**Heavy-lift six-rotor drone for hire**

**Who and why**
A rental firm hires out electric drones for deliveries and power-line inspection. Crews change weekly, travel by van and land hard. We need 150 a year.

**What it must do**
- Carry 7 kg on four M4 threads on a 100 mm square, with at least 280 mm of free height below them.
- Hover for 20 minutes with that payload and keep a fifth of the charge.
- Give at least twice its loaded weight in thrust, for gusts.
- Come down under control after losing one rotor.
- Carry a small inspection camera that looks from level to straight down, and stays level when the aircraft rolls 30°.

**Size and mass**
- Up to 27 kg with batteries, without payload.
- Up to 3.0 m across the turning propellers.
- Breaks down without tools: main body at most 800 mm across, no other piece longer than 1.2 m.

**Hard use**
- Survives a level landing at 1.5 m/s with full payload, undamaged.
- Flies in rain and dust, and stands in wet grass.
- Batteries change without tools.
- A crew can replace a damaged rotor unit in the field. No rotor unit or battery can be connected the wrong way.
- The depot can reach motors and their electronics with hand tools.

**What it must fit**
- The fleet's battery packs: 210 × 90 × 65 mm, 2.5 kg, 22.2 V, 22 Ah.
- The fleet's two-bladed 34 inch propellers: hub 10 mm thick, 10 mm bore, four M3 screws on a 23 mm circle. Each gives 145 N at 3,000 rpm.

## Design

**What six 34 inch propellers dictate**

The propellers are 860 mm across. I put the hubs on an 1,800 mm circle, so neighbours are 900 mm apart and the discs clear each other by about 40 mm. The span is 2.66 m.

My mass budget is 21.15 kg with packs. Adding up the pieces gives an estimate of 24.3 kg, so I work with 31.3 kg loaded. That is 307 N, or 51 N a rotor. Thrust follows speed squared, so the loaded hover is at 3,000 × √(51/145) = 1,780 rpm, about 30 Hz. Empty, it is about 26 Hz. Those two figures matter later.

Each rotor ideally needs 51 N × 6.0 m/s of downwash, about 307 W. At 55% overall efficiency six take 3.35 kW. Two packs would bring the mass to 26.3 kg and the hover to 18 minutes, which fails. Four packs hold 1,954 Wh, and four fifths of that lasts 28 minutes. They form two series strings in parallel, at 44.4 V.

I choose direct-drive outrunners of 100 rpm/V. At the controller's limit of 54 A one gives 54 × 9.55/100 = 5.2 N·m, enough for 126 N at 2,800 rpm. The hover needs 5.2 × 51/126 = 2.1 N·m against 3.8 rated. With one rotor lost and its opposite idling, four carry 77 N each at 3.2 N·m, still within the rating. I design the structure for the propeller's full 145 N.

**Getting it into a van**

Folding arms are the obvious choice. But an arm reaches 628 mm from its coupling to the pod's far edge, and the couplings stand 352 mm apart and 428 mm above the ground. Folded sideways far enough to fit within 800 mm, it would have to pass through the body; folded down, it hits the ground. So the arms plug in. An arm with its propeller turned lengthwise is 1.05 m long, and the bare body is 709 mm across. Fixed legs would spoil that, since the skids stand 810 mm apart, so each leg is held by a clevis pin and an R-clip.

Each coupling is a 50 mm aluminium spigot, 60 mm long, drawn in by an M62 × 1.5 nut. Bending at its mouth is 145 N × 0.556 m = 81 N·m. The spigot bears on a land at each end, 45 mm apart between centres, so each land takes about 1.8 kN. A key takes twist, one O-ring keeps rain out and another drags on the nut. The connector floats and carries no bending. On every second arm both connector halves face about, so an arm with the wrong direction of rotation cannot go home.

**A frame inside a shell**

A carbon shell that carries the arms would be lighter, but a cracked shell would then be a cracked structure. In hire use I prefer a metal frame that carries the loads, with thin skins around it. The price is mass: it is the main reason why I miss my own budget.

Six milled 6061 yokes stand between a 2 mm 7075 floor and a 2 mm 6061 rim, 126 mm apart. One rotor puts 145 N × 0.72 m = 104 N·m into its yoke, which floor and rim take as a couple of about 830 N. Two dowels aim each yoke.

The arms are bought carbon tubes, tapering from 52 to 38 mm with a 1.5 mm wall. Where the root leaves its plug, nominal stress is only 71 N·m / 2,920 mm³ = 24 MPa, so stiffness decides. The same tube in aluminium would weigh about 270 g instead of 155 and be a third less stiff. Six channel braces tie the yokes into a ring at arm height, to lift sideways sway above the hover speed. I estimate 34 Hz, against 30. One flapping mode, estimated at 25.4 Hz, lies just under the empty hover. That is a thin margin, so I have every propeller balanced, tap-test the first aircraft and match the autopilot's notch filters to the result. Filters don't quiet the arms themselves: if the mode proves to lie within the hover range, the tubes' wall or lay-up must change before release.

**Packs above, payload below**

Slung under the belly, even packs laid flat, 65 mm high, would cut the payload's 321 mm of height to 256. They stand inside instead, in a foam-lined tray, and lift out through the 364 mm opening of the rim. A hinged lid with one draw latch closes it on a foam gasket.

Payload posts screw to a 1.5 mm channel with 30 mm flanges, which carries landing loads out to the leg blocks. Metal spacers pass through the belly skin, so no loaded screw clamps that skin.

The legs are 25 × 1.5 mm 7075 tube and cushion by bending. The lever from skid to cross tube is 315 mm, so one yields at 614 mm³ × 500 MPa / 315 mm = 975 N. I estimate that the four and their cross tubes store 59 J first, which is 1.9 m/s at 31.3 kg while the rotors still carry the weight.

The camera hangs ahead of the payload on two 0.1 N·m gimbal motors. With its centre of mass 10 mm off the tilt axis, camera and cradle would need 0.13 kg × 9.81 × 0.01 m = 0.013 N·m. Four soft balls stand above two bars, so a torn ball cannot drop the gimbal.

**Making 150 bodies and 900 arms**

Skins and lid are thermoformed polycarbonate: one tool each, then routing and drilling. The pod halves and seam strips run to 900 of each a year, which pays for moulds; they are ASA, for weather. The pods are only fairings, so 1.2 mm walls suffice. Couplings, motor bases, bells and shafts are turned; yokes and motor mounts are milled. Plates, braces, tray and gimbal brackets are laser-cut, and bent where needed. The tilt motor's cover has openings on several sides and is printed in nylon. I buy tubes, propellers, motor kits, bearings, controllers, connectors, latch and hinge.

**Wires, assembly and repair**

Each string has a 175 A fuse for its share of 326 A at full throttle. Every arm has its own 60 A fuse, so a short in one leaves the other five fed. Two 12 AWG wires and a signal lead run inside the tube to a controller under the motor. There is no contactor, since one that opened in flight would drop the aircraft; pulling the pack plugs isolates it.

Assembly starts with sockets in yokes and yokes on the floor, then braces, rim, main fuses, radios and skins. Legs, the other electronics and the tray follow, then the finished arms, gimbal, propellers, packs and lid. At the depot two screws take off a pod's lower half and expose the controller's plugs and the motor's screws. Connector halves come out through the open ends of socket and spigot. Sockets and skins are bonded, so damage there is a body repair.

**Against the brief**

- Payload mount: met, with 321 mm free. A payload that reaches more than about 11 mm ahead of the front threads meets the gimbal, and one wider than about 290 mm can meet the two whip antennas, which hang down to 274 mm.
- Hover: 28 minutes estimated, to be tested.
- Thrust: met by calculation, 6 × 126 N against 307 N, just over 2.4 times the loaded weight.
- Lost rotor: missed. Thrust suffices, but heading cannot be held, since the four that still lift cannot turn the aircraft without tipping it and the idling rotor can correct one way only. Still to be worked out before release is a rotor-loss mode for the autopilot that gives up heading and keeps the aircraft level while it comes down turning, tested with full payload. The model doesn't have it.
- Camera: met, 90° down and 45° of roll each way.
- Mass: 24.3 kg estimated, inside 27 kg, to be weighed.
- Span: met, 2.66 m.
- Breakdown without tools: met, 709 mm body and 1.05 m arms. With its legs off, the body would rest on the camera, so each aircraft comes with a foam cradle that bears it under the six sockets and keeps the camera off the van's floor. The model doesn't have the cradle yet.
- Landing at 1.5 m/s: 35 J, or about 43 J if the rotors are cut at touchdown (307 N through some 26 mm more), against an estimated 59 J, to be tested. Beyond about 1.8 m/s the legs can bend for good.
- Rain, dust and wet grass: joints sealed and pods drained, to be tested.
- Pack change without tools: met, by latch, straps and plugs. One hazard is open: if the two strings differ in charge, the last plug sends a heavy current from one into the other. The model has only fuses and anti-spark contacts against that, which is not enough; it needs a charge check that comes before plugging in, or a circuit that limits the current.
- Field replacement and wrong connection: met, by hand nuts and keyed connectors.
- Depot access: met, with two screws for the pod, four for the motor and, once that is off, two for the controller.
- Fleet packs and propellers: met in size, voltage and hub. Each pack needs this aircraft's keyed plug on its leads, with a square sleeve for plus and a round one for minus.

design.py (build123d, millimetres) builds the pieces and their assembly, and ends with product, the parts list, where each made piece names the folder of its shop programs. Its other words: bodies: what moves as one, the first standing still; joins: how the copies of a body hold; joints: a tree, each at 0 in the pose drawn; after: joints that move first; holds_by: the pair that keeps a setting, or hand, or load; stops: copies that meet at the end of a range; followers: pushed along until they touch; cables: drawn only; order: each copy with the way it comes from, and how far; show: about six seconds of the product at work; pushed: stays until it is moved on; carries: the load of its use; yearly: how many are made in a year; spec: the ratings, loads, sizes and flows of such a product; drives: what moves each axis; tools: tool points with their payload; balances: it walks, flies, swims or balances. Part 1 of 4:

FILE: design.py
"""Heavy-lift hexacopter: a round shell on an aluminium frame, six plug-in arms, 34 inch propellers."""

import copy
import functools
import math

from build123d import *


def sin(angle):
    return math.sin(math.radians(angle))


def cos(angle):
    return math.cos(math.radians(angle))


def tan(angle):
    return math.tan(math.radians(angle))


ON = (Align.CENTER, Align.CENTER, Align.MIN)
UNDER = (Align.CENTER, Align.CENTER, Align.MAX)
M3_CLEAR, M4_CLEAR = 3.4, 4.5

# ---- Layout. The latch faces -y; rotor 1 is to its left, and the numbers run clockwise.
WHEELBASE = 1800
DIHEDRAL = 5
ARM_Z = 397  # where the six arm axes meet
BEARINGS = [240, 180, 120, 60, 0, 300]
BLADE_ANGLES = [90, 99, 91, 102, 91, 83]  # each propeller, from its arm

SKIN, PAD_WALL, SEAM_GAP = 1, 1.1, 0.6  # black sealant fills the seam
STRIP_T, STRIP_W, STRIP_SPAN = 1.2, 16, 232  # the lap behind the seam
BELLY_Z, SEAM_Z, RIM_Z = 358, 424, 490
HULL = [(203, BELLY_Z), (224, 371), (236, 397), (240, SEAM_Z), (237, 449), (226, 473), (208, RIM_Z)]  # radius, height
STUB_START, STUB_STEP, STUB_END, STUB_R = 180, 16, 339.5, 28.5
BLISTER = [(80, 53, 45), (74, 52, 44), (68, 51, 43), (61, 49.5, 42.5), (52, 47, 41), (41.5, 43.5, 37.5), (33.5, 35.5, 30.5), (30.5, 32, 29), (29, 29, 29)]  # half width, depth, height
STUB = [(*row, SEAM_Z) for row in BLISTER] + [(STUB_R, *[STUB_R / cos(DIHEDRAL)] * 2, ARM_Z + (STUB_START + k * STUB_STEP) * tan(DIHEDRAL)) for k in range(9, 14)]
STUB_BLEND = 16
STUB_TRIM_W = 60
STUB_TRIM_SAG = STUB_R * tan(DIHEDRAL)  # the trimmed end follows the nut's face
SHELF = [(214, 500), (224.5, 465), (290, 459)]  # the flat above each stub
OPENING_R = 194
BELLY_HOLE, GROMMET_HOLE, HEAD_HOLE, SPACER_HOLE = 18, 12, 9, 10  # no loaded screw clamps the belly
PAD_Y, PAD_Z, PAD_LEAN, PAD_W = 206, 493, 25, 36  # flats for the latch and the hinge
RECESS_DOWN, PAD_UP = 38, 26

# ---- Lid
LID_WALL = 1
LID_R, LID_Z = 204, 492
LID_DOME = [(201, 503), (193, 514), (172, 527), (130, 541), (70, 549.5), (0, 552)]
SPINE_DOME = [(196, 503), (183, 522), (140, 544), (80, 554.5), (0, 557)]
SCALLOP_AT, SCALLOP_R = (236, 30), 180  # two hollows leave the waisted spine
BOSS_R, BOSS_Z = 40, 562
GASKET_R, GASKET_T, GASKET_SQUEEZE = (195, 200.5), 5, 1.65  # extra soft foam, 3 kPa at a third, so that latch and hinge press it all round
LID_RING_R, LID_RING_T, LID_RING_Z = (191, 202), 2, RIM_Z + GASKET_T - GASKET_SQUEEZE
PEG_AT, PEG_D, PEG_L, PEG_SHOULDER, PEG_LOBE = (0, -189), 4, 8, 9, 6
BUFFER_T, BUFFER_SQUEEZE = 3, 0.7  # rubber under the peg keeps the latch's bail taut with about 50 N; 10 g shakes the lid with 35
PEG_Z = RIM_Z - SKIN + BUFFER_T - BUFFER_SQUEEZE
HINGE_AT, HINGE_REACH, HINGE_SCREWS_AT, HINGE_W, HINGE_T = -2, 25, 20, 28, 1.5  # up the rear pad
HINGE_KNUCKLE, HINGE_PIN, HINGE_HEEL, LID_OPENS = 6, 3, 5.5, 105
CLIP_SIZE, CLIP_WAY = (12, 8, 5), 2.8  # two clips hold the receiver's lead, on either side of the hinge

# ---- Frame
FLOOR_Z, FLOOR_T, FLOOR_R, FLOOR_FLAT = BELLY_Z + SKIN, 2, 201, 186
FLOOR_TOP = FLOOR_Z + FLOOR_T
WINDOW_R, SPOKE_W, FLOOR_HOLE = (80, 150), 26, 120
RIM_T, RIM_R = 2, (182, 204)
RIM_TOP = RIM_Z - SKIN
RIM_UNDER = RIM_TOP - RIM_T
YOKE_R, YOKE_T, YOKE_D, YOKE_WEB = 188, 18, 57.5, 2
YOKE_X, YOKE_Z = YOKE_R / cos(DIHEDRAL), ARM_Z + YOKE_R * tan(DIHEDRAL)
YOKE_FOOT, YOKE_HEAD, YOKE_FLANGE, YOKE_PITCH = 40, 32, 6, 20
YOKE_L, YOKE_GUSSET, YOKE_SEAT, YOKE_FILLETS = 76, 52, 36, (4.5, 8.5)
YOKE_INSIDE, YOKE_LIP, YOKE_WAY = 52.5, 2, 38  # a lip at the inner end keeps the ring round
WING_Y, WING_T, WING_CHEEK = (29, 38), 3, (-7.5, 3)  # a level wing on each side, cut from a cheek of that height, bears a brace
# Six braces tie the yokes into a ring at the arms' height, which lifts the arms' sway above the speed at which the rotors hover.
BRACE_Z, BRACE_T, BRACE_X, BRACE_WAIST = 415, 1.5, (172, 225), 68  # x runs out midway between two arms
BRACE_FLANGE, BRACE_FLANGE_L = 8, (90, 120)  # against buckling
BRACE_LAP, BRACE_PLAY, BRACE_SCREWS_AT = (178, 251), 0.3, (183, 214, 245)  # along the arm
PIN_D, PIN_L, PIN_HOLE, PIN_PLAY, PIN_PITCH = 3, 6, 2.98, 0.02, 32  # two dowels in the floor aim each arm
PIN_SLOT_L = 3.5  # one dowel stands in a hole, the other in a slot that points at it
RIVET_D, RIVET_HOLE, ARM_RIVET_GRIP = 3.2, 3.3, 3

# ---- Coupling. Lengths run outward from the socket's mouth
MOUTH_X = 353
BOND = 0.2
SPIGOT_D, SPIGOT_L, SPIGOT_PLAY = 50, 60, 0.08  # H8/e8
NUT_THREAD, NUT_PITCH, THREAD_L = 62, 1.5, 10.5
SOCKET_D, SOCKET_END, SOCKET_BORE, SOCKET_STOP, SOCKET_RIVET_AT = 2 * (STUB_R - SKIN - BOND), -136, 51.5, 47, -112
YOKE_BORE = SOCKET_D + 0.1
SOCKET_DEPTH, PLUG_DEPTH, PARTITION_T = 71, 7, 2.5  # a partition in each half bears its connector
SOCKET_FACE, PLUG_BACK = PARTITION_T - SOCKET_DEPTH, PLUG_DEPTH - SPIGOT_L
PLUG_FACE = PLUG_BACK - PARTITION_T
FLANGE_D, FLANGE_T = 58, 4
NUT_D, NUT_BACK, NUT_FRONT, NUT_BORE, NUT_RELIEF = 70, -11, 8, 52.6, 62.6
ARM_START, ARM_ROOT_D, ARM_TIP_D, ARM_WALL = 8.5, 52, 38, 1.5
TAIL_L, TAIL_BORE, PLUG_BORE, PLUG_MOUTH, PLUG_STOP = 60, 46.4, 45, 44, 42
TAIL_D, TAIL_END = ARM_ROOT_D - 2 * (ARM_WALL + BOND), ARM_START + TAIL_L
SEAL_D, SEAL_CORD, SEAL_AT, SEAL_GROOVE = 47.5, 1.5, -8, 2
DRAG_D, DRAG_AT = 50, 6.3  # this O-ring drags on the nut with about 0.9 N m; shaking at 10 g turns it with 0.2
KEY_AT, KEEPER_AT = -20, 14.5
KEY_W, KEY_L, KEY_MIDDLE = 4, 28, -56  # DIN 6885 A
KEYWAY_W, KEYWAY_DEPTH = KEY_W + 0.1, 1.8
KEYWAY_R = SPIGOT_D / 2 - KEYWAY_DEPTH
SADDLE_W, SADDLE_T, SADDLE_ARC = 11, 1.2, 90
KEY_SADDLE_R = STUB_R + 0.05
KEEPER_R = ARM_ROOT_D / 2
CONNECTOR_BODY, CONNECTOR_FLANGE, CONNECTOR_PITCH = (14, 24), (16, 39, 2), 31  # a blind-mate pair for panels
CONNECTOR_NOSE, CONNECTOR_BEVEL, CONNECTOR_TAIL, CONNECTOR_GAP = (12, 22, 14), 3, 8, 1
POWER_PINS = [(0, -6), (0, 6)]
SIGNAL_PINS = [(-3.5, 0), (0, 0), (3.5, 0)]
CONTACTS, CONTACT_L = [(POWER_PINS, 4.5), (SIGNAL_PINS, 1)], 10
CONNECTOR_SCREWS = [(0, -CONNECTOR_PITCH / 2), (0, CONNECTOR_PITCH / 2)]
SOCKET_SHANK = [(SOCKET_D - 1, SOCKET_END), (SOCKET_D, SOCKET_END + 1), (SOCKET_D, -THREAD_L), (NUT_THREAD - 2, -THREAD_L), (NUT_THREAD, 1 - THREAD_L)]  # diameter, length
SOCKET_MOUTH = [(NUT_THREAD, -1), (NUT_THREAD - 2, 0)]
SOCKET_FRONT = [(SPIGOT_D + 1.2, 0), (SPIGOT_D, -1.6), (SPIGOT_D, -SOCKET_DEPTH), (SOCKET_STOP, -SOCKET_DEPTH)]
SOCKET_REAR = [(SOCKET_STOP, -SOCKET_DEPTH - 2), (SPIGOT_D, -SOCKET_DEPTH - 3.5), (SPIGOT_D, SOCKET_END + YOKE_SEAT - 4),
               (SOCKET_BORE, SOCKET_END + YOKE_SEAT - 6), (SOCKET_BORE, SOCKET_END)]
PLUG_SPIGOT = [(SPIGOT_D - SPIGOT_PLAY - 1, -SPIGOT_L), (SPIGOT_D - SPIGOT_PLAY, 1 - SPIGOT_L), (SPIGOT_D - SPIGOT_PLAY, 0), (FLANGE_D - 0.6, 0), (FLANGE_D, 0.3)]
PLUG_WAIST = [(SPIGOT_D, -42), (SEAL_D, -39.5), (SEAL_D, -14.5), (SPIGOT_D, -12)]  # the spigot bears on a land at each end
PLUG_TAIL = [(FLANGE_D, FLANGE_T), (ARM_ROOT_D, FLANGE_T), (ARM_ROOT_D, ARM_START), (TAIL_D, ARM_START), (TAIL_D, TAIL_END - 0.5), (TAIL_D - 1, TAIL_END)]
PLUG_INSIDE = [(TAIL_BORE + 0.6, TAIL_END), (TAIL_BORE, TAIL_END - 0.3), (TAIL_BORE, KEEPER_AT + 5.5), (PLUG_BORE, KEEPER_AT + 4),
               (PLUG_BORE, PLUG_BACK + 3.5), (PLUG_STOP, PLUG_BACK + 2)]
PLUG_SEAT = [(PLUG_STOP, PLUG_BACK), (PLUG_MOUTH, PLUG_BACK), (PLUG_MOUTH, 0.4 - SPIGOT_L), (PLUG_MOUTH + 0.8, -SPIGOT_L)]
NUT_OUTSIDE = [(NUT_D - 3, NUT_BACK), (NUT_D, NUT_BACK + 1.5), (NUT_D, NUT_FRONT - 1.5), (NUT_D - 3, NUT_FRONT)]
NUT_LEAD = [(NUT_BORE, FLANGE_T + 0.7), (NUT_BORE + 0.8, FLANGE_T)]
NUT_INSIDE = [(NUT_BORE, NUT_FRONT), *NUT_LEAD, (NUT_RELIEF, FLANGE_T), (NUT_RELIEF, 0), (NUT_THREAD, 0), (NUT_THREAD, NUT_BACK)]

# ---- Arm and pod. Lengths run from the motor's axis, heights from the arm's.
POD = [(46, -35), (65, -25), (72, 0), (67.5, 18), (55, 32)]  # radius, height
POD_R, POD_BOTTOM, POD_TOP = POD[2][0], POD[0][1], POD[-1][1]
POD_WALL, POD_MOUTH, NECK_END, NECK_BLEND = 1.2, 104, -96, 12
NECK_R = ARM_TIP_D / 2 + BOND + POD_WALL
LAP_RIB, LAP_H, LAP_DEPTH = (3, 1), 2.5, 20  # ribs that register the seam
POST_D, POST_DRAFT, STAY_X = 9.5, 1, 59  # hollow posts under the controller, and one that stands on the mount's tongue
VENTS, VENT_PITCH, VENT_SIZE = 4, 11, (5, 28)  # they drain the pod too
DRAIN_D = 3  # under the tube, just beyond the plug's tail
TIP_X, TIP_L, TIP_BORE, TIP_RIVET_X = -60, 38, 32, -67  # the tube's end, and the mount's spigot in it
TIP_D, TIP_LEAD = ARM_TIP_D - 2 * (ARM_WALL + BOND), 0.5
CHANNEL_W, CHANNEL_RIB, CHANNEL_LOW, CHANNEL_FILLET = 43, 2.5, -10, 8.5
BULKHEAD_T, BULKHEAD_R, BULKHEAD_HOLE = 3, 8, 15  # the leads are sealed in the hole with silicone
EAR_W, TONGUE_W, PLATE_FILLET = 12, 10, 4.5
GUTTER_W, GUTTER_DEPTH, GUTTER_Y, GUTTER_X = 6, 1.5, 6.5, (-4, -40)  # it drains the circlip's room downhill, past the controller

# ---- Motor: 36 slots, 40 poles
PLATE_Z, PLATE_T = 8, 3
MOTOR_PCD = 76
EAR_AT = MOTOR_PCD / 2 * cos(45)
MOTOR_SCREWS = [(x * EAR_AT, y * EAR_AT) for x, y in ((1, 1), (-1, 1), (-1, -1), (1, -1))]
BASE_Z, BASE_D, BASE_T, BASE_H = PLATE_Z + PLATE_T, 88, 5, 28
BASE_HUB_D, BASE_WINDOW_R, BASE_SPOKE, BASE_FILLET = 34.5, (17.5, 52), 10, 6.5  # the windows open the foot to a cross
STATOR_D, STATOR_BORE, STACK, SLOTS, POLES = 88, 32, 12, 36, 40
TOOTH_W, TOOTH_ROOT_R, COIL_W, END_TURN = 2.4, 31, 5.2, 3.5
STATOR_SEAT = BASE_H - STACK - 1  # the end turns stay 1.5 under the bell
STATOR_Z = BASE_Z + STATOR_SEAT
BEARING_BORE, BEARING_D, BEARING_W, BALL_CIRCLE, BALL_D = 12, 24, 6, 18, 3.2  # 6901
LIP_D, LIP_T = 21, 1.5
SLEEVE_D, SLEEVE_L, SLEEVE_LEAD = BEARING_D - 0.1, BASE_H - LIP_T - 2 * BEARING_W, 0.3
WAVE_Z, WAVE_H = BASE_Z + BASE_H - LIP_T, 0.8
CLIP_T, CLIP_GROOVE, CLIP_SLOT = 1, 11.5, 1.1  # DIN 471
CLIP_Z = BASE_Z - CLIP_T
MOTOR_D, RING_BORE, AIR_GAP, RING_Z, RING_TOP = 96, 93.4, 0.5, 25.5, 45.5
BELL_Z, BELL_UNDER, BELL_RIM, BELL_CONE, BELL_TOP = WAVE_Z + WAVE_H, 43, 46.5, 50, 54.5
BELL_BOSS_D, BELL_NOSE_D, BELL_BORE = 36, 16, 12.5
BELL_WINDOWS, BELL_WINDOW_R, BELL_SPOKE, BELL_FILLET = 6, (19, 44), 6, 3.5
HEAD_D, HEAD_T, SHAFT_END, SHAFT_TOP = 15, 2, BASE_Z - 2.5, 63
SHAFT_HOLES, DRILL_POINT = [(9, 39), (6, 50)], 118  # diameter and depth from below; the top is shut against rain
ESC_SIZE, ESC_PITCH = (70, 36, 16), 60
ESC_UNDER, ESC_SCREWS = PLATE_Z - ESC_SIZE[2], [(-ESC_PITCH / 2, 0), (ESC_PITCH / 2, 0)]
PHASE_SIZE, PHASE_NOSE, PHASE_PITCH, PHASE_PIN, PHASE_FACE = (22, 16, 9), 7, 6.5, 3.5, 6  # the motor's plug, under the controller
PHASE_Z, PHASE_RISER = ESC_UNDER - PHASE_SIZE[2] / 2, 36.5  # its leads rise between the base's feet, well inside the magnet ring
BASE_OUTSIDE = [(BASE_D - 1, 0), (BASE_D, 0.5), (BASE_D, BASE_T - 0.5), (BASE_D - 1, BASE_T), (BASE_HUB_D, BASE_T), (BASE_HUB_D, STATOR_SEAT),
                (STATOR_BORE - 0.05, STATOR_SEAT), (STATOR_BORE - 0.05, BASE_H - 0.5), (STATOR_BORE - 1.05, BASE_H)]
BASE_INSIDE = [(LIP_D, BASE_H), (LIP_D, BASE_H - LIP_T), (BEARING_D, BASE_H - LIP_T), (BEARING_D, 0.4), (BEARING_D + 0.8, 0)]
BELL_BELOW = [(BELL_NOSE_D - 0.6, BELL_Z), (BELL_NOSE_D, BELL_Z + 0.3), (BELL_NOSE_D, BELL_UNDER), (RING_BORE - 0.86, BELL_UNDER),
              (RING_BORE - 0.06, BELL_UNDER + 0.4), (RING_BORE - 0.06, RING_TOP), (MOTOR_D, RING_TOP)]
BELL_ABOVE = [(MOTOR_D, BELL_RIM - 0.3), (MOTOR_D - 0.6, BELL_RIM), (2 * BELL_WINDOW_R[1], BELL_RIM), (BELL_BOSS_D, BELL_CONE), (BELL_BOSS_D, BELL_TOP - 0.5), (BELL_BOSS_D - 1, BELL_TOP)]
BELL_INSIDE = [(HEAD_D + 0.5, BELL_TOP), (HEAD_D + 0.5, BELL_TOP - HEAD_T), (BELL_BORE + 0.6, BELL_TOP - HEAD_T), (BELL_BORE, BELL_TOP - HEAD_T - 0.3), (BELL_BORE, BELL_Z)]

# ---- Propeller: 10 mm bore, four M3 on a 23 mm circle
PROP_BORE, PROP_PCD, PROP_HUB_D, PROP_HUB_T = 10, 23, 47, 10
# radius, leading edge, trailing edge, pitch angle, thickness, camber
BLADE = [(13, 19, -19, 0, 9.4, 0), (34, 19, -19, 3, 9, 0), (56, 19, -22, 13, 8, 0.5), (82, 23, -37, 22, 7, 2), (115, 27, -49, 22, 6.2, 3), (165, 29, -50, 17, 5.4, 3),
         (240, 27, -39, 12, 4.5, 2.5), (315, 24, -29, 9, 3.5, 2), (375, 19, -22, 8, 2.8, 1.5), (412, 13, -17, 7, 2.2, 1), (430, 0, -15, 7, 1.4, 0.3)]
PROP_SCREWS = [(PROP_PCD / 2 * cos(a), PROP_PCD / 2 * sin(a)) for a in (45, 135, 225, 315)]
DISC_D, DISC_T, DISC_HOLE, DISC_CHAMFER = 40, 3.5, 8, 1
DISC_Z = BELL_TOP + PROP_HUB_T
MOTOR_X = (WHEELBASE / 2 + (DISC_Z + DISC_T) * sin(DIHEDRAL)) / cos(DIHEDRAL)
ARM_L = MOTOR_X - MOUTH_X - ARM_START
SHAFT_BELOW = [(BEARING_BORE - 0.8, SHAFT_END), (BEARING_BORE, SHAFT_END + 0.4), (BEARING_BORE, BELL_Z + 0.2), (BELL_BORE + 0.04, BELL_Z + 1.2),
               (BELL_BORE + 0.04, BELL_TOP - HEAD_T), (HEAD_D, BELL_TOP - HEAD_T)]
SHAFT_GROOVES = [(CLIP_GROOVE, CLIP_Z), (BEARING_BORE, BELL_TOP - HEAD_T - CLIP_SLOT)]  # for the circlip, and a relief for the grinding wheel
SHAFT_ROOT = 0.5  # a bevel at the pilot's root, against cracks in the quench
SHAFT_ABOVE = [(HEAD_D, BELL_TOP - SHAFT_ROOT), (PROP_BORE - 0.05 + 2 * SHAFT_ROOT, BELL_TOP - SHAFT_ROOT), (PROP_BORE - 0.05, BELL_TOP),
               (PROP_BORE - 0.05, SHAFT_TOP - 0.5), (PROP_BORE - 1.05, SHAFT_TOP)]

TRACK, LEG_Y, LEG_Z, LEG_BEND = 810, 175, 340, 275
LEG_D, LEG_WALL, LEG_START, LEG_FOOT = 25, 1.5, 20, 21
SKID_D, SKID_WALL, SKID_L, SKID_Z = 16, 0.8, 778, 10
CAP_L, CAP_END = 16, 3
TEE_D, TEE_H, TEE_BORE = 29.5, 44, 16.25
RIVET_Z, RIVET_GRIP = 30, (TEE_D - LEG_D) / 2 + LEG_WALL
CROSS_D, CROSS_L, CROSS_CORE, CROSS_PLAY = 28, 180, 24, 0.15
LEG_PIN_X, LEG_PIN_D, LEG_PIN_L, LEG_PIN_HOLE, LEG_CLIP_AT, CLIP_WIRE = 38, 5, 32, 5.15, 28.7, 1
BLOCK_X, BLOCK_T, BLOCK_R, BLOCK_FOOT, BLOCK_SCREWS = 58, 16, 16.5, (38, 10), (19, 32)
BLOCK_BORE, BLOCK_LEAD = CROSS_D + BOND, 0.3

# ---- Lower bay and packs
PAYLOAD_SQUARE, PAYLOAD_POST, PAYLOAD_STUD = 100, 35, (16, 5.5)  # four free M4 threads, below the cross tubes; the studs' length, and how far they enter the posts
PAYLOAD_T, PAYLOAD_W, PAYLOAD_BAR = 1.5, 141, 20  # a channel, whose flanges carry packs and payload out to the leg blocks
PAYLOAD_FLANGE = [(85, 30), (158, 10)]  # half length, depth
PAYLOAD_TAB, PAYLOAD_END = 18, 190
SPACER_D, SPACER_T, SPACER_AHEAD = 9, 1.5, 5  # thicker than the belly; a third one at each leg block stands just beyond its tube's middle
PAYLOAD_TOP = FLOOR_Z - SPACER_T
PAYLOAD_Z = PAYLOAD_TOP - PAYLOAD_T
STACK_POSTS = [(x * PAYLOAD_SQUARE / 2, y * PAYLOAD_SQUARE / 2) for x in (-1, 1) for y in (-1, 1)]
DECK_POSTS = [(x * 124, y * 98) for x in (-1, 1) for y in (-1, 1)]
SHORT_POST, LONG_POST, STUD_L, STACK_HOLE = 12, 30, 8, 4.3
BOARD_Z, BOARD_T, BOARD_FLAT, BOARD_R = FLOOR_TOP + SHORT_POST, 3, 80, 86
BOARD_TOP = BOARD_Z + BOARD_T
FEED_R, FEED_SIZE, FEED_PITCH, FEED_PINS_AT, FEED_HOLE = 62, (36, 16, 8.4), 7.2, 2, 2.7  # XT60
FEED_FUSE_R, FEED_FUSE_SIZE, FEED_FUSE_PITCH = 55, (12, 15, 16), 9
TERMINALS, TERMINAL_D, TERMINAL_H, TERMINAL_HOLE = [(0, 44), (-16, 65), (16, 65)], 16, 12, 8  # plus, and a minus for each string
FUSED_OUTLETS = [(-16, -70), (0, -70), (16, -70)]
SENSE_OUTLET = (0, -46)
SENSOR_AT, SENSOR_SIZE, SENSOR_WINDOW = (0, 96, 382), (40, 10, 22), (28, 10)
PILOT_Y, PILOT_SIZE, PILOT_PITCH = -2, (84, 44, 16), (70, 30)
TRAY_T, DAMPER_H, DAMPER_NECK, DAMPER_PITCH = 1.5, 8, 5, (60, 56)
TRAY_Z = BOARD_TOP + DAMPER_H
DAMPERS = [(x * DAMPER_PITCH[0] / 2, PILOT_Y + y * DAMPER_PITCH[1] / 2) for x in (-1, 1) for y in (-1, 1)]
CONVERTER_SIZE, CONVERTER_Y, CONVERTER_X = (22, 43, 12), -128, (-25, 0, 25)
RADIO_SIZE, RADIO_PITCH, RADIOS = (26, 40, 12), 28, [(-165, 0), (165, 0)]  # on thermal paste; floor and yoke take up the data radio's 4 W
# Each radio listens on two antennas, square to each other: an upright whip under the belly for all headings, and a dipole for what lies straight below.
WHIPS, WHIP_D, WHIP_L, WHIP_STUD, WHIP_HOLE, WHIP_NUT = [(-150, 70), (150, 70)], 9, 85, (6, 7), 6.4, (8, 2)
ANTENNA_SIZE, ANTENNA_R, ANTENNA_BEARINGS = (10, 40, 1), 117, (210, 330)  # in the middle of the floor's windows, 25 from any metal
DECK_Z, DECK_T, DECK_R, DECK_TAB = BOARD_TOP + LONG_POST, 1.5, 170, (120, 160)  # it lifts out between the braces
MAT_T = 5
PACK_SIZE, PACK_X = (65, 210, 90), (-99, -33, 33, 99)
PACK_Z = DECK_Z + DECK_T + MAT_T
STRAP_W, STRAP_T = 16, 1.2
ROOM_X, ROOM_Y = PACK_X[-1] + PACK_SIZE[0] / 2 + 0.5, PACK_SIZE[1] / 2 + 2  # between the pads, which are cut from the mat's foam
SIDE_WALL, FRONT_WALL, REAR_WALL, REAR_WALL_X = (184, 50), (236, 20), (54, 20), 91  # length, height
WALL_WINDOW, WALL_WINDOW_PITCH, WALL_CORNER = (46, 22), 56, 5
END_PAD_L, END_PAD_X, PAD_OVER = 50, (-93, -33, 33, 93), 3  # the pads stand above the walls' edges
DECK_WINDOWS = [(x, y, 44, 48) for x in PACK_X for y in (-62, 0, 62) if abs(x) > 50 or y == 0]
PACK_SOCKETS, PACK_PINS, PACK_PLUG, PACK_EARS = [(x, 135) for x in (-47, -17, 17, 47)], 14, (14, 28, 22), 38
PACK_SOCKET_H, PACK_SOCKET_TAIL, PACK_EAR_T = 10, 6, 3
PACK_SLEEVE, PACK_WELL, PACK_CONTACT = 11, 13, (8, 10)  # the contacts of both halves end 3 inside their plastic
FUSE_SIZE, FUSE_Y, FUSE_PITCH = (54, 20, 22), 165, 20  # a driver reaches their studs between deck and brace
FUSES = [(side * (FUSE_SIZE[0] / 2 + 0.1), FUSE_Y) for side in (-1, 1)]
FUSE_SCREWS = [(x + side * FUSE_PITCH / 2, y) for x, y in FUSES for side in (-1, 1)]
GNSS_D, GNSS_H = 60, 14

# ---- Latch. Lengths run up the pad from the lid's seam
FIXING_PITCH = 14
LATCH_PIVOT, LATCH_TAIL, LATCH_SCREWS_AT, LEVER_W, LATCH_SHEET, LATCH_BOSS = (-6, 5), -34, -20, 12, 0.8, 4.5
BAIL_PIVOT, BAIL_W, BAIL_WIRE, HOOK_AT, CATCH_SCREWS_AT = (-10, 3.9), 20, 1.8, 9, 18  # the bail's pivot lies 1.1 past centre
HOOK_REACH = 1.8
BACKING_SIZE = (10, 24, 3)

# ---- Arming button, under the hinge
BUTTON_AT, BUTTON_LEAN, BUTTON_GRIP = (238.83, 440), 9, SKIN + 0.23
BUTTON_D, BUTTON_HOLE, BUTTON_THREAD, BUTTON_L, BUTTON_NUT = 12, 12.2, 12, 23, 3

# ---- Gimbal. Lengths run from the point where its axes cross
GIMBAL_AT, GIMBAL_ROLL = (-2, -138, 268), 45  # all of it hangs ahead of the payload's face
CAMERA_X, CAMERA_SIZE, CAMERA_SCREWS = (-48, 6.5), (30, 62), (-30, -10)
CRADLE_X, CRADLE_T, CRADLE_W, CRADLE_END = 9, 2.5, 28, -38
GIMBAL_MOTOR_D, GIMBAL_ROTOR_L, GIMBAL_STATOR_L, GIMBAL_PITCH, GIMBAL_WAY = 28, 12, 19, 19, 8
GIMBAL_MOTOR_L = GIMBAL_ROTOR_L + GIMBAL_STATOR_L
HOUSING_X, HOUSING_DEPTH, HOUSING_WALL = (12, 48), 34, 1.5
TILT_SEAT = CRADLE_X + CRADLE_T + GIMBAL_MOTOR_L
ROLL_ARM_Y, ROLL_ARM_T, ROLL_ARM_W, ROLL_ARM_BEND, ROLL_ARM_WAY = 37, 4, 28, 5, 23
POST_Y = ROLL_ARM_Y + ROLL_ARM_T + GIMBAL_MOTOR_L
HANGER_T, HANGER_W, HANGER_NOSE = 2.5, 54, -16
HANGER_WINDOW, HANGER_WINDOW_Y = (22, 56, 6), 20
# The hanger stands on four soft balls, above two bars that hang from the floor: it cannot drop if a ball tears
MOUNT_D, MOUNT_H, MOUNT_NECK, MOUNT_LIP = 14, 14, 7, 9.5
BAR_W, BAR_T, BAR_SPAN, BAR_POST, BAR_STUD = 14, 2, 82, 25, 6
MOUNT_X, MOUNT_Y = 19, (-8, 48)  # evenly round the gimbal's centre of mass
MOUNTS = [(x, y) for x in (-MOUNT_X, MOUNT_X) for y in MOUNT_Y]
BAR_TOP = FLOOR_Z - BAR_POST
HANGER_TOP = BAR_TOP + MOUNT_H + HANGER_T - GIMBAL_AT[2]
CONTROL_Z, CONTROL_SIZE = 61, (40, 26, 10)  # the gimbal's controller, on the hanger
GYRO_SIZE = (12, 4, 14)  # its inertial sensor, behind the camera
GYRO_AT = (sum(CAMERA_SCREWS) / 2, CAMERA_SIZE[0] / 2 + CRADLE_T + GYRO_SIZE[1] / 2, 0)

# Holes that floor, belly and rim share
YOKE_SCREWS, YOKE_PINS = [[(YOKE_R * cos(a) - y * sin(a), YOKE_R * sin(a) + y * cos(a)) for a in BEARINGS for y in (-pitch / 2, pitch / 2)] for pitch in (YOKE_PITCH, PIN_PITCH)]
PIN_HOLES, PIN_SLOTS = YOKE_PINS[::2], [Location(place, a + 90) for place, a in zip(YOKE_PINS[1::2], BEARINGS)]
LEG_SCREWS = [(x * BLOCK_X, y * (LEG_Y - back)) for y in (-1, 1) for x in (-1, 1) for back in BLOCK_SCREWS]
SPACERS = STACK_POSTS + LEG_SCREWS + [(x * BLOCK_X, y * (LEG_Y + SPACER_AHEAD)) for y in (-1, 1) for x in (-1, 1)]
MOUNT_HOLES = [(GIMBAL_AT[0] + side * BAR_SPAN / 2, GIMBAL_AT[1] + y) for side in (-1, 1) for y in MOUNT_Y]
RADIO_SCREWS = [(x, y + side * RADIO_PITCH / 2) for x, y in RADIOS for side in (-1, 1)]


def lathe_section(*rows):
    """Half the section of a round piece, from rows of diameter and height."""
    with BuildSketch(Plane.XZ) as section:
        Polygon(*[(d / 2, z) for d, z in rows], align=None)
    return section.sketch


def groove_section(bottom, start, width):
    """A groove that is open to the outside, from its bottom's diameter."""
    return lathe_section((bottom, start), (2 * bottom, start), (2 * bottom, start + width), (bottom, start + width))


def inset_curve(points, inset, count=12, **ends):
    """Points on a smooth curve that lies inset to the left of the one through points."""
    curve = Edge.make_spline([Vector(*p) for p in points], **ends)
    return [curve @ (k / count) + (curve % (k / count)).rotate(Axis.Z, 90) * inset for k in range(count + 1)]


def barrel_section(points, inset, plane):
    """Half the section of a bulging body with flat ends."""
    line = inset_curve(points, inset)
    low, high = Vector(line[0].X, points[0][1] + inset), Vector(line[-1].X, points[-1][1] - inset)
    with BuildSketch(plane) as section:
        with BuildLine():
            Spline(low, *line[1:-1], high)
            Polyline(high, (0, high.Y), (0, low.Y), low)
        make_face()
    return section.sketch


def spoked_windows(radii, spoke, corner, angles):
    """The windows of a ring between straight spokes."""
    with BuildSketch() as windows:
        Circle(radii[1])
        Circle(radii[0], mode=Mode.SUBTRACT)
        for angle in angles:
            with Locations(Rot(0, 0, angle)):
                Rectangle(2 * radii[1], spoke, align=(Align.MIN, Align.CENTER), mode=Mode.SUBTRACT)
        fillet(windows.vertices(), corner)
    return windows.sketch


def flange_outline(long, high, thick, corner):
    """The flat of a flange of that outside height: x runs up from the end of its bend."""
    with BuildSketch() as outline:
        Rectangle(high - 2 * thick, long, align=(Align.MIN, Align.CENTER))
        fillet(outline.vertices().group_by(Axis.X)[-1], corner)
    return outline.sketch


def flanged_sheet(web, thick, flanges):
    """A web on z = 0. Each flange is a place on its edge, with x outward, and an outline; it is bent up by a radius of one thickness."""
    with BuildPart() as sheet:
        extrude(web, thick, dir=(0, 0, 1))
        for place, outline in flanges:
            with BuildSketch(Plane(place * Plane.XZ.location)):
                with Locations((0, 2 * thick)):
                    Circle(2 * thick)
                    Circle(thick, mode=Mode.SUBTRACT)
                    Rectangle(2 * thick, 2 * thick, align=(Align.MIN, Align.MAX), mode=Mode.INTERSECT)
            extrude(amount=outline.bounding_box().size.Y / 2, both=True)
            extrude(place * Pos(2 * thick, 0, 2 * thick) * Rot(0, -90, 0) * outline, thick, dir=Vector(-1, 0).rotate(Axis.Z, place.orientation.Z))
    return sheet.part


def pad_plane(end):
    """The flat for the latch (end -1) or the hinge (end 1): x up the slope, z outward."""
    return Plane((0, end * PAD_Y, PAD_Z), x_dir=(0, -end * sin(PAD_LEAN), cos(PAD_LEAN)), z_dir=(0, end * cos(PAD_LEAN), sin(PAD_LEAN)))


def pad_holes(end, along, across=True):
    """The two screw places of a fitting on a pad."""
    return [pad_plane(end).location * (Pos(along, s) if across else Pos(along + s, 0)) for s in (-FIXING_PITCH / 2, FIXING_PITCH / 2)]


def arm_place(bearing):
    """x runs out along the arm, z up the motor's axis."""
    return Rot(0, 0, bearing) * Pos(0, 0, ARM_Z) * Rot(0, -DIHEDRAL, 0)


# ================================================================ Shell

@functools.cache
def hull_sector(inset):
    """A sixth of the hull with its stub along x: the outside, or inset from it."""
    with BuildPart() as hull:
        revolve(barrel_section(HULL, inset, Plane.XZ.rotated((0, 0, -30))), Axis.Z, 60)
        for k, (*sizes, middle) in enumerate(STUB):
            before, after = STUB[max(k - 1, 0)], STUB[min(k + 1, len(STUB) - 1)]
            wide, deep, high = (v - inset * math.hypot(1, (b - a) / 2 / STUB_STEP) for v, a, b in zip(sizes, before, after))
            with BuildSketch(Plane((STUB_START + k * STUB_STEP, 0, middle), x_dir=(0, 0, -1), z_dir=(1, 0, 0))):
                with BuildLine():
                    Spline([((deep if cos(a) > 0 else high) * cos(a), wide * sin(a)) for a in range(0, 360, 15)], periodic=True)
                make_face()
        loft()
        fillet([e for e in hull.edges() if all(210 < (e @ t).X < 241 and abs((e @ t).Y) < 80 for t in (0, 0.3, 0.5, 1))], STUB_BLEND + inset)
        with BuildSketch(Plane.XZ) as shelf:
            Polygon(*[(r - 0.75 * inset, z - 0.95 * inset) for r, z in SHELF], (SHELF[-1][0], SHELF[0][1]), align=None)
            fillet(shelf.vertices().sort_by(Axis.X)[1], 4 + inset)
        extrude(amount=90, both=True, mode=Mode.SUBTRACT)
    return hull.part


def pad_recess(inset):
    """The hollow for latch or hinge, on the edge of a sector."""
    with BuildPart() as recess:
        for height, grow in ((-PAD_WALL if inset else 0, 0.5 * inset), (30, 18 + 1.2 * inset)):
            with BuildSketch(pad_plane(1).offset(height)):
                RectangleRounded(2 * (RECESS_DOWN + grow), PAD_W + 2 * grow, 10 + grow)
        loft()
    return recess.part.rotate(Axis.Z, -60)


@functools.cache
def hull_half(side, inset, recessed=False):
    """The sector above (1) or below (-1) the glue line; an inset one reaches past it."""
    half = hull_sector(inset).split(Plane.XY.offset(SEAM_Z + side * (SEAM_GAP / 2 - inset)), Keep.TOP if side > 0 else Keep.BOTTOM)
    return half - pad_recess(inset) if recessed else half


def stub_trim(side):
    """A stub's trimmed end, seen from above."""
    return Edge.make_three_point_arc((STUB_END, -STUB_TRIM_W / 2), (STUB_END - side * STUB_TRIM_SAG, 0), (STUB_END, STUB_TRIM_W / 2))


def skin_sector(side, recessed=False):
    with BuildPart() as sector:
        add(hull_half(side, 0, recessed))
        with BuildSketch(Plane.XY.offset(SEAM_Z)):
            with BuildLine():
                end = stub_trim(side)
                add(end)
                Polyline(end @ 1, end @ 1 + (60, 0), end @ 0 + (60, 0), end @ 0)
            make_face()
        extrude(amount=50, both=True, mode=Mode.SUBTRACT)
        with Locations((0, 0, SEAM_Z)):
            Cylinder(OPENING_R if side > 0 else BELLY_HOLE / 2, 200, mode=Mode.SUBTRACT)
        add(hull_half(side, SKIN, recessed), mode=Mode.SUBTRACT)
        if side > 0:
            with Locations(arm_place(0) * Pos(MOUTH_X + KEY_AT, 0, STUB_R)):
                Cylinder(M3_CLEAR / 2, 8, mode=Mode.SUBTRACT)
    return sector.part


def round_the_hull(plain, recessed=None):
    """Six sectors in their places; the recessed ones meet at nose and tail."""
    second = (recessed or plain).rotate(Axis.Z, 60)
    third = second.mirror(Plane.YZ) if recessed else plain.rotate(Axis.Z, 120)
    return [copy.deepcopy(sector).rotate(Axis.Z, turn) for sector in (plain, second, third) for turn in (0, 180)]


LATCH_FIXINGS, CATCH_FIXINGS = pad_holes(-1, LATCH_SCREWS_AT, across=False), pad_holes(-1, CATCH_SCREWS_AT)
HINGE_FIXINGS = pad_holes(1, HINGE_AT - HINGE_SCREWS_AT) + pad_holes(1, HINGE_AT + HINGE_SCREWS_AT)
SKIN_FIXINGS, LID_FIXINGS = LATCH_FIXINGS + HINGE_FIXINGS[:2], CATCH_FIXINGS + HINGE_FIXINGS[2:]
BUTTON_PLACE = Pos(0, *BUTTON_AT) * Rot(BUTTON_LEAN - 90, 0, -90)
BELLY_HOLES = {BELLY_HOLE: [(0, 0)], HEAD_HOLE: YOKE_SCREWS + DECK_POSTS + FUSE_SCREWS + RADIO_SCREWS + MOUNT_HOLES, SPACER_HOLE: SPACERS + WHIPS}


def make_upper_skin():
    sectors = round_the_hull(skin_sector(1), skin_sector(1, True))
    with BuildPart() as skin:
        add(sectors)
        with Locations(*SKIN_FIXINGS):
            Cylinder(M3_CLEAR / 2, 6, mode=Mode.SUBTRACT)
        with Locations(BUTTON_PLACE):
            Cylinder(BUTTON_HOLE / 2, 6, mode=Mode.SUBTRACT)
    return skin.part


def make_lower_skin():
    sectors = round_the_hull(skin_sector(-1))
    with BuildPart() as skin:
        add(sectors)
        with BuildSketch(Plane.XY.offset(BELLY_Z)):
            for d, places in BELLY_HOLES.items():
                with Locations(*places):
                    Circle(d / 2)
        extrude(amount=2 * SKIN, both=True, mode=Mode.SUBTRACT)
    return skin.part


def strip_sector(depth):
    """The hull at a depth behind the strip's bonded face; x points midway between two stubs."""
    return hull_sector(SKIN + BOND + depth).rotate(Axis.Z, -30)


def make_seam_strip():
    """It laps both skins from one stub to the next; further out the sockets do."""
    outside, inside = strip_sector(0), strip_sector(STRIP_T)
    with BuildPart() as strip:
        with Locations((0, 0, SEAM_Z)):
            Box(STUB_END, STRIP_SPAN / 2, STRIP_W, align=(Align.MIN, Align.MAX, Align.CENTER))
        add(outside, mode=Mode.INTERSECT)
        add(inside, mode=Mode.SUBTRACT)
        mirror(about=Plane.XZ)
    return strip.part


def dome_section(points, inset, foot):
    """Half the section of a dome that rises from a straight skirt."""
    line = inset_curve(points, inset, 8)
    crown = Vector(0, points[-1][1] - inset)
    with BuildSketch(Plane.XZ) as section:
        with BuildLine():
            Spline(*line[:-1], crown, tangents=[line[1] - line[0], (-1, 0)])
            Polyline(crown, (0, foot[1]), foot, line[0])
        make_face()
    return section.sketch


@functools.cache
def lid_form(inset):
    """The lid as a solid: the outside, or inset from it and reaching below the rim."""
    dome = Plane.XZ.to_local_coords(dome_section(SPINE_DOME, inset, (SPINE_DOME[0][0] - inset, LID_Z + 4)))
    with BuildPart() as spine:
        with BuildSketch(Plane.XZ) as section:
            add(dome)
            Polygon((0, BOSS_Z - 20), (BOSS_R + 6 - inset, BOSS_Z - 20), (BOSS_R - 0.7 * inset, BOSS_Z - inset), (0, BOSS_Z - inset), align=None)
            for height, radius in ((BOSS_Z, 3.5 - inset), (SPINE_DOME[-1][1] - 2, 2 + inset)):
                fillet(section.vertices().sort_by_distance((BOSS_R + 1, height))[0], radius)
        revolve(axis=Axis.Z)
        with Locations(*[(side * SCALLOP_AT[0], SCALLOP_AT[1], LID_Z - inset) for side in (-1, 1)]):
            Cone(SCALLOP_R - 30 + inset / 2, SCALLOP_R + 10 + inset / 2, 70, align=ON, mode=Mode.SUBTRACT)
    with BuildPart() as form:
        revolve(dome_section(LID_DOME, inset, (LID_R - 0.7 * inset, LID_Z - inset)), Axis.Z)
        add(spine.part)
        for end in (-1, 1):
            for depth, grow in ((PAD_WALL if inset else 0, -1.5 - 0.2 * inset), (1.5 + 0.8 * inset, 0.9 - 0.6 * inset), (24, 14 - 1.2 * inset)):
                with BuildSketch(pad_plane(end).offset(-depth)):
                    RectangleRounded(2 * (PAD_UP + grow), PAD_W + 2 * grow, 6 + grow)
            loft(ruled=True)
        split(bisect_by=Plane.XY.offset(LID_Z - inset / 2))
    return form.part


def make_lid():
    outside, room = lid_form(0), lid_form(LID_WALL)
    with BuildPart() as lid:
        add(outside)
        add(room, mode=Mode.SUBTRACT)
        with Locations(*LID_FIXINGS):
            Cylinder(M3_CLEAR / 2, 6, mode=Mode.SUBTRACT)
    return lid.part


def make_lid_ring():
    """It keeps the thin dome round and flat, and is the gasket's seat."""
    with BuildPart() as ring:
        with BuildSketch():
            Circle(LID_RING_R[1])
            Circle(LID_RING_R[0], mode=Mode.SUBTRACT)
            with Locations(PEG_AT):
                Circle(PEG_LOBE)
                Circle((PEG_D + BOND) / 2, mode=Mode.SUBTRACT)
        extrude(amount=LID_RING_T)
    return ring.part


PEG_TOP = LID_RING_Z - PEG_Z
PEG_PIN = [(PEG_D - 2, -PEG_L), (PEG_D, 2.5 - PEG_L), (PEG_D, 0), (PEG_SHOULDER, 0)]
PEG_STUB = [(PEG_SHOULDER, PEG_TOP), (PEG_D, PEG_TOP), (PEG_D, PEG_TOP + LID_RING_T)]


def make_lid_peg():
    """Its pin centres the lid's nose in the rim frame; z = 0 is its shoulder."""
    with BuildPart() as peg:
        revolve(lathe_section((0, -PEG_L), *PEG_PIN, *PEG_STUB, (0, PEG_TOP + LID_RING_T)), Axis.Z)
    return peg.part


def make_lid_buffer():
    with BuildPart() as buffer:
        Cylinder(PEG_SHOULDER / 2, BUFFER_T, align=UNDER)
        Hole(PEG_D / 2 - 0.1)
    return buffer.part


def make_lid_gasket():
    with BuildPart() as gasket:
        with BuildSketch():
            Circle(GASKET_R[1])
            Circle(GASKET_R[0], mode=Mode.SUBTRACT)
        extrude(amount=GASKET_T)
    return gasket.part


def make_backing_plate():
    with BuildPart() as plate:
        with BuildSketch():
            RectangleRounded(*BACKING_SIZE[:2], 3)
            with GridLocations(0, FIXING_PITCH, 1, 2):
                Circle(3 / 2, mode=Mode.SUBTRACT)  # M3
        extrude(amount=BACKING_SIZE[2])
    return plate.part


# ================================================================ Frame

def make_floor_plate():
    windows = [w for w in spoked_windows(WINDOW_R, SPOKE_W, 12, BEARINGS).faces() if w.center().Y > -100]  # the converters lie at the nose
    with BuildPart() as floor:
        with BuildSketch() as outline:
            RegularPolygon(FLOOR_FLAT, 6, major_radius=False)
            Circle(FLOOR_R, mode=Mode.INTERSECT)
            fillet(outline.vertices(), 20)
            add(windows, mode=Mode.SUBTRACT)
            Circle(FLOOR_HOLE / 2, mode=Mode.SUBTRACT)
            with Locations(*YOKE_SCREWS, *LEG_SCREWS, *STACK_POSTS, *DECK_POSTS):
                Circle(M4_CLEAR / 2, mode=Mode.SUBTRACT)
            with Locations(*PIN_HOLES):
                Circle((PIN_D + PIN_PLAY) / 2, mode=Mode.SUBTRACT)
            with Locations(*PIN_SLOTS):
                SlotOverall(PIN_SLOT_L, PIN_D + PIN_PLAY, mode=Mode.SUBTRACT)
            with Locations(*MOUNT_HOLES):
                Circle(3 / 2, mode=Mode.SUBTRACT)  # M3
            with Locations(*FUSE_SCREWS, *RADIO_SCREWS):
                Circle(M3_CLEAR / 2, mode=Mode.SUBTRACT)
            with Locations(*WHIPS):
                Circle(WHIP_HOLE / 2, mode=Mode.SUBTRACT)
        extrude(amount=FLOOR_T)
    return floor.part


def make_rim_frame():
    with BuildPart() as rim:
        with BuildSketch():
            Circle(RIM_R[1])
            Circle(RIM_R[0], mode=Mode.SUBTRACT)
            with Locations(*YOKE_SCREWS, PEG_AT):
                Circle(M4_CLEAR / 2, mode=Mode.SUBTRACT)
        extrude(amount=RIM_T)
    return rim.part


YOKE_ENDS = (FLOOR_TOP - YOKE_Z, RIM_UNDER - YOKE_Z)
YOKE_STOP = MOUTH_X + SOCKET_END - YOKE_X
YOKE_FACES = (YOKE_STOP + YOKE_SEAT - YOKE_L, YOKE_STOP + YOKE_SEAT)
YOKE_RIVET_X = MOUTH_X + SOCKET_RIVET_AT - YOKE_X
LEVEL = Rot(0, DIHEDRAL, 0)  # the floor's axes, as the yoke sees them
WING_TOP, WING_SCREW_Y = BRACE_Z - YOKE_Z, sum(WING_Y) / 2
WING_SCREWS = [(x - YOKE_R, side * WING_SCREW_Y) for side in (-1, 1) for x in BRACE_SCREWS_AT]


def yoke_side():
    """Gussets run from the ring to a level foot and head."""
    (low, high), (inner, outer), r = YOKE_ENDS, YOKE_FACES, YOKE_D / 2
    toe, instep, chin, brow, nape = [Vector(x * YOKE_T / 2, z).rotate(Axis.Z, -DIHEDRAL)
                                     for x, z in ((1, low), (1, low + YOKE_FLANGE), (1, high - YOKE_FLANGE), (1, high), (-1, high))]
    heel, ankle, throat = (inner, toe.Y + (toe.X - inner) * tan(DIHEDRAL)), (inner + YOKE_GUSSET, -r), (inner + YOKE_GUSSET, r)
    with BuildSketch() as side:
        Polygon(heel, toe, instep, ankle, (outer, -r), (outer, r), throat, chin, brow, nape, (inner, r), align=None)
        fillet([side.vertices().sort_by_distance(corner)[0] for corner in (instep, ankle, throat, chin)], YOKE_FILLETS[1])
    return side.sketch


def yoke_ring():
    """Seen along the arm: the ring with its two cheeks."""
    with BuildSketch() as ring:
        Circle(YOKE_D / 2)
        with Locations((0, WING_CHEEK[0])):
            Rectangle(2 * WING_Y[1], WING_CHEEK[1] - WING_CHEEK[0], align=(Align.CENTER, Align.MIN))
        fillet([v for v in ring.vertices() if abs(v.X) < YOKE_D / 2], YOKE_FILLETS[1])
    return ring.sketch

def wing_side():
    """A wing seen from the side, run on past both ends of the yoke."""
    with BuildSketch() as wing:
        with Locations(Rot(0, 0, -DIHEDRAL) * Pos(sum(YOKE_FACES) / 2, WING_TOP)):
            Rectangle(YOKE_L + 10, WING_T, align=(Align.CENTER, Align.MAX))
    return wing.sketch


def yoke_outline():
    """Seen along the arm: a ring between two webs, which box it in against the arm's sway."""
    low, high = YOKE_ENDS[0] - 1, YOKE_ENDS[1] + 1
    with BuildSketch() as windows:
        foot, head, bottom, top = YOKE_FOOT / 2 - YOKE_WEB, YOKE_HEAD / 2 - YOKE_WEB, YOKE_ENDS[0] + YOKE_FLANGE, YOKE_ENDS[1] - YOKE_FLANGE
        Polygon((-foot, bottom), (foot, bottom), (head, top), (-head, top), align=None)
        Circle(YOKE_D / 2, mode=Mode.SUBTRACT)
        fillet(windows.vertices(), YOKE_FILLETS[0])
    with BuildSketch() as outline:
        Circle(YOKE_D / 2)
        Polygon((-YOKE_FOOT / 2, low), (YOKE_FOOT / 2, low), (YOKE_FOOT / 2, bottom), (YOKE_HEAD / 2, top), (YOKE_HEAD / 2, high),
                (-YOKE_HEAD / 2, high), (-YOKE_HEAD / 2, top), (-YOKE_FOOT / 2, bottom), align=None)
        fillet([v for v in outline.vertices() if 1 < abs(v.Y) < YOKE_D / 2], YOKE_FILLETS[1])
        add(yoke_ring())
        add(windows.sketch, mode=Mode.SUBTRACT)
    return outline.sketch


def make_arm_yoke():
    """The origin lies on the arm's axis, over the foot; x runs out along the arm."""
    start = Plane.YZ.offset(YOKE_FACES[0])
    outline, ring, side, wing = start * yoke_outline(), start * yoke_ring(), Plane.XZ * yoke_side(), Plane.XZ * wing_side()
    with BuildPart() as flanks:
        Box(2 * YOKE_L, 2 * WING_Y[0], 3 * YOKE_D)
        extrude(wing, YOKE_D, both=True)
    with BuildPart() as yoke:
        extrude(outline, YOKE_GUSSET, dir=(1, 0, 0))
        extrude(side, YOKE_D, both=True, mode=Mode.INTERSECT)
        extrude(ring, YOKE_L, dir=(1, 0, 0))
        add(flanks.part, mode=Mode.INTERSECT)
        with Locations(Location((YOKE_FACES[1], 0, 0), (0, 90, 0))):
            for d, depth in ((YOKE_BORE, YOKE_SEAT), (YOKE_INSIDE, YOKE_L - YOKE_LIP), (YOKE_WAY, YOKE_L)):
                Cylinder(d / 2, depth, align=UNDER, mode=Mode.SUBTRACT)
        chamfer(yoke.faces().sort_by(Axis.X)[-1].inner_wires()[0].edges(), 0.3)
        for end, inward in zip(YOKE_ENDS, (1, -1)):
            with Locations(*[LEVEL * Pos(0, y, end + inward * YOKE_FLANGE / 2) for y in (-YOKE_PITCH / 2, YOKE_PITCH / 2)]):
                Cylinder(4 / 2, YOKE_FLANGE + 4, mode=Mode.SUBTRACT)  # M4
        with Locations(*[LEVEL * Pos(0, y, YOKE_ENDS[0]) for y in (-PIN_PITCH / 2, PIN_PITCH / 2)]):
            Cylinder(PIN_HOLE / 2, YOKE_FLANGE + 4, align=ON, mode=Mode.SUBTRACT)
        with Locations(*[LEVEL * Pos(x, y, WING_TOP) for x, y in WING_SCREWS]):
            Cylinder(3 / 2, 3 * WING_T, mode=Mode.SUBTRACT)  # M3
        with Locations((YOKE_RIVET_X, 0)):
            Cylinder(RIVET_HOLE / 2, YOKE_D, align=ON, mode=Mode.SUBTRACT)
    return yoke.part


def beside_arm(along, across):
    """A place beside an arm, as the brace sees it."""
    return Vector(along, -across).rotate(Axis.Z, 30)


BRACE_EDGES = (BRACE_X[0] + 2 * BRACE_T, BRACE_X[1] - 2 * BRACE_T)
BRACE_SCREWS = [(hole.X, side * hole.Y) for side in (-1, 1) for hole in (beside_arm(along, WING_SCREW_Y) for along in BRACE_SCREWS_AT)]


def brace_web():
    (inner, outer), (near, far), edge = BRACE_EDGES, BRACE_LAP, WING_Y[0] + BRACE_PLAY
    with BuildSketch() as web:
        Polygon((outer, 0), (outer, BRACE_WAIST), beside_arm(far, WING_Y[1]), beside_arm(far, edge), beside_arm(near, edge), (inner, BRACE_FLANGE_L[0] / 2), (inner, 0), align=None)
        mirror(about=Plane.XZ)
        with Locations(*BRACE_SCREWS):
            Circle(M3_CLEAR / 2, mode=Mode.SUBTRACT)
    return web.sketch


def brace_flanges():
    return [(Pos(x, 0) * Rot(0, 0, turn), flange_outline(long, BRACE_FLANGE, BRACE_T, 2)) for x, turn, long in zip(BRACE_EDGES, (180, 0), BRACE_FLANGE_L)]


def make_yoke_brace():
    """A channel, bonded and screwed on the wings of two yokes with its flanges down. The origin lies on the aircraft's axis."""
    return flanged_sheet(brace_web(), BRACE_T, brace_flanges())


# ================================================================ Coupling: z runs out along the arm, and -x is up

KEY_PLANE = Plane((-KEYWAY_R, 0, 0), x_dir=(0, 0, 1), z_dir=(-1, 0, 0))  # the keyway's floor; its x runs along the arm


def key_outline(width):
    with BuildSketch() as slot:
        with Locations((KEY_MIDDLE, 0)):
            SlotOverall(KEY_L + width - KEY_W, width)
    return slot.sketch


def keyway_outline(end):
    """A slot that is open at the spigot's end."""
    with BuildSketch() as slot:
        SlotCenterPoint(((end - KEYWAY_W - SPIGOT_L) / 2, 0), (end - KEYWAY_W / 2, 0), KEYWAY_W)
    return slot.sketch


def make_arm_socket():
    """Bored from end to end, so that its wall is even."""
    slot = KEY_PLANE.offset(1) * key_outline(KEYWAY_W)
    with BuildPart() as socket:
        revolve(lathe_section(*SOCKET_SHANK, *SOCKET_MOUTH, *SOCKET_FRONT, *SOCKET_REAR), Axis.Z)
        extrude(slot, KEY_W, mode=Mode.SUBTRACT)
        with Locations(Location((0, 0, KEY_AT), (0, -90, 0))):
            Cylinder(3 / 2, NUT_D, align=ON, mode=Mode.SUBTRACT)  # M3
        with Locations(Location((0, 0, SOCKET_RIVET_AT), (0, -90, 0))):
            Cylinder(RIVET_HOLE / 2, NUT_D, align=ON, mode=Mode.SUBTRACT)
    return socket.part


def make_arm_key():
    """Bonded in the socket's wall, it takes the arm's twist and clocks the socket's partition."""
    outline = KEY_PLANE.offset(0.1) * key_outline(KEY_W)
    with BuildPart() as key:
        extrude(outline, KEY_W)
    return key.part


KEYWAY_END, NOTCH_END = KEY_AT + KEY_W, PLUG_BACK + KEYWAY_W / 2


def make_arm_plug():
    """The keyway runs on past the key screw's tip, and a notch in its floor clocks the partition."""
    keyway, notch = KEY_PLANE * keyway_outline(KEYWAY_END), KEY_PLANE * keyway_outline(NOTCH_END)
    with BuildPart() as plug:
        revolve(lathe_section(*PLUG_SPIGOT, *PLUG_TAIL, *PLUG_INSIDE, *PLUG_SEAT), Axis.Z)
        revolve(lathe_section(*PLUG_WAIST), Axis.Z, mode=Mode.SUBTRACT)
        for bottom, at in ((SEAL_D, SEAL_AT), (DRAG_D, DRAG_AT)):
            revolve(groove_section(bottom, at - SEAL_GROOVE / 2, SEAL_GROOVE), Axis.Z, mode=Mode.SUBTRACT)
        extrude(keyway, 2 * KEYWAY_DEPTH, mode=Mode.SUBTRACT)
        extrude(notch, -KEYWAY_DEPTH, mode=Mode.SUBTRACT)
        with Locations(Location((0, 0, KEEPER_AT), (0, -90, 0))):
            Cylinder(3 / 2, NUT_D, align=ON, mode=Mode.SUBTRACT)  # M3
    return plug.part


def make_ring_nut():
    with BuildPart() as nut:
        revolve(lathe_section(*NUT_OUTSIDE, *NUT_INSIDE), Axis.Z)
    return nut.part


def saddle(radius):
    """A strip that is rolled about x and lies on top of a tube."""
    with BuildPart() as strip:
        with BuildSketch(Plane.XZ.rotated((SADDLE_ARC / 2, 0, 0))):
            with Locations((0, radius + SADDLE_T / 2)):
                Rectangle(SADDLE_W, SADDLE_T)
        revolve(axis=Axis((0, 0, 0), (-1, 0, 0)), revolution_arc=SADDLE_ARC)
        Cylinder(M3_CLEAR / 2, NUT_D, align=ON, mode=Mode.SUBTRACT)
    return strip.part


def make_key_saddle():
    """It spreads the key screw's head on the stub."""
    return saddle(KEY_SADDLE_R)


def make_nut_keeper():
    """It keeps the nut captive, so that unscrewing draws the connector apart."""
    return saddle(KEEPER_R)


def partition_outline(bore):
    """The window lets a connector out with its leads and their plugs."""
    with BuildSketch() as outline:
        Circle((bore - BOND) / 2)
        RectangleRounded(CONNECTOR_BODY[0] + 0.8, CONNECTOR_BODY[1] + 0.8, 2, mode=Mode.SUBTRACT)  # room to float
        with Locations(*CONNECTOR_SCREWS):
            Circle(3 / 2, mode=Mode.SUBTRACT)  # M3
    return outline.sketch


def make_socket_partition():
    """Its notch passes the key."""
    outline = partition_outline(SPIGOT_D)
    with BuildPart() as partition:
        extrude(outline, PARTITION_T, dir=(0, 0, 1))
        with Locations((-KEYWAY_R, 0)):
            Box(KEY_W, KEY_W + BOND, PARTITION_T, align=(Align.MAX, Align.CENTER, Align.MIN), mode=Mode.SUBTRACT)
    return partition.part


def make_plug_partition():
    """Its lug lies in the plug's notch, under the key."""
    outline = partition_outline(PLUG_MOUTH)
    with BuildPart() as partition:
        extrude(outline, PARTITION_T, dir=(0, 0, 1))
        with Locations((0.1 - KEYWAY_R, 0)):
            Box(KEY_W, KEYWAY_W - BOND, PARTITION_T, align=(Align.MIN, Align.CENTER, Align.MIN))
    return partition.part


def connector_nose(play):
    """Two bevels polarise the pair. Both halves of a clockwise arm face about, so that an arm of the wrong hand stops before contacts or nut can catch."""
    with BuildSketch() as nose:
        Rectangle(CONNECTOR_NOSE[0] - play, CONNECTOR_NOSE[1] - play)
        chamfer(nose.vertices().group_by(Axis.Y)[-1], CONNECTOR_BEVEL)
    return nose.sketch


def connector_case(low, high):
    """The flange seats at z = 0 on two floating bushes, which let the halves find each other."""
    with BuildPart() as case:
        with BuildSketch(Plane.XY.offset(low)):
            RectangleRounded(*CONNECTOR_BODY, 2)
        extrude(amount=high - low)
        with BuildSketch():
            SlotOverall(CONNECTOR_FLANGE[1], CONNECTOR_FLANGE[0], rotation=90)
            with Locations(*CONNECTOR_SCREWS):
                Circle(M3_CLEAR / 2, mode=Mode.SUBTRACT)
        extrude(amount=CONNECTOR_FLANGE[2])
    return case.part


def make_socket_connector():
    """The live half: female contacts, deep in a nose."""
    shoulder = PLUG_FACE - SOCKET_FACE - CONNECTOR_FLANGE[2] - CONNECTOR_GAP
    case, nose = connector_case(-CONNECTOR_TAIL, shoulder), Pos(0, 0, shoulder) * connector_nose(0.3)
    with BuildPart() as connector:
        add(case)
        extrude(nose, CONNECTOR_NOSE[2], dir=(0, 0, 1))
        chamfer(connector.edges().group_by(Axis.Z)[-1], 0.6)
        for places, d in CONTACTS:
            with Locations(*[(x, y, shoulder + CONNECTOR_NOSE[2]) for x, y in places]):
                CounterSinkHole(d / 2, d / 2 + 0.5, CONTACT_L)
    return connector.part


CONNECTOR_FLOOR = CONNECTOR_FLANGE[2] - CONNECTOR_NOSE[2]
CONNECTOR_BACK = CONNECTOR_FLOOR - CONNECTOR_TAIL / 2
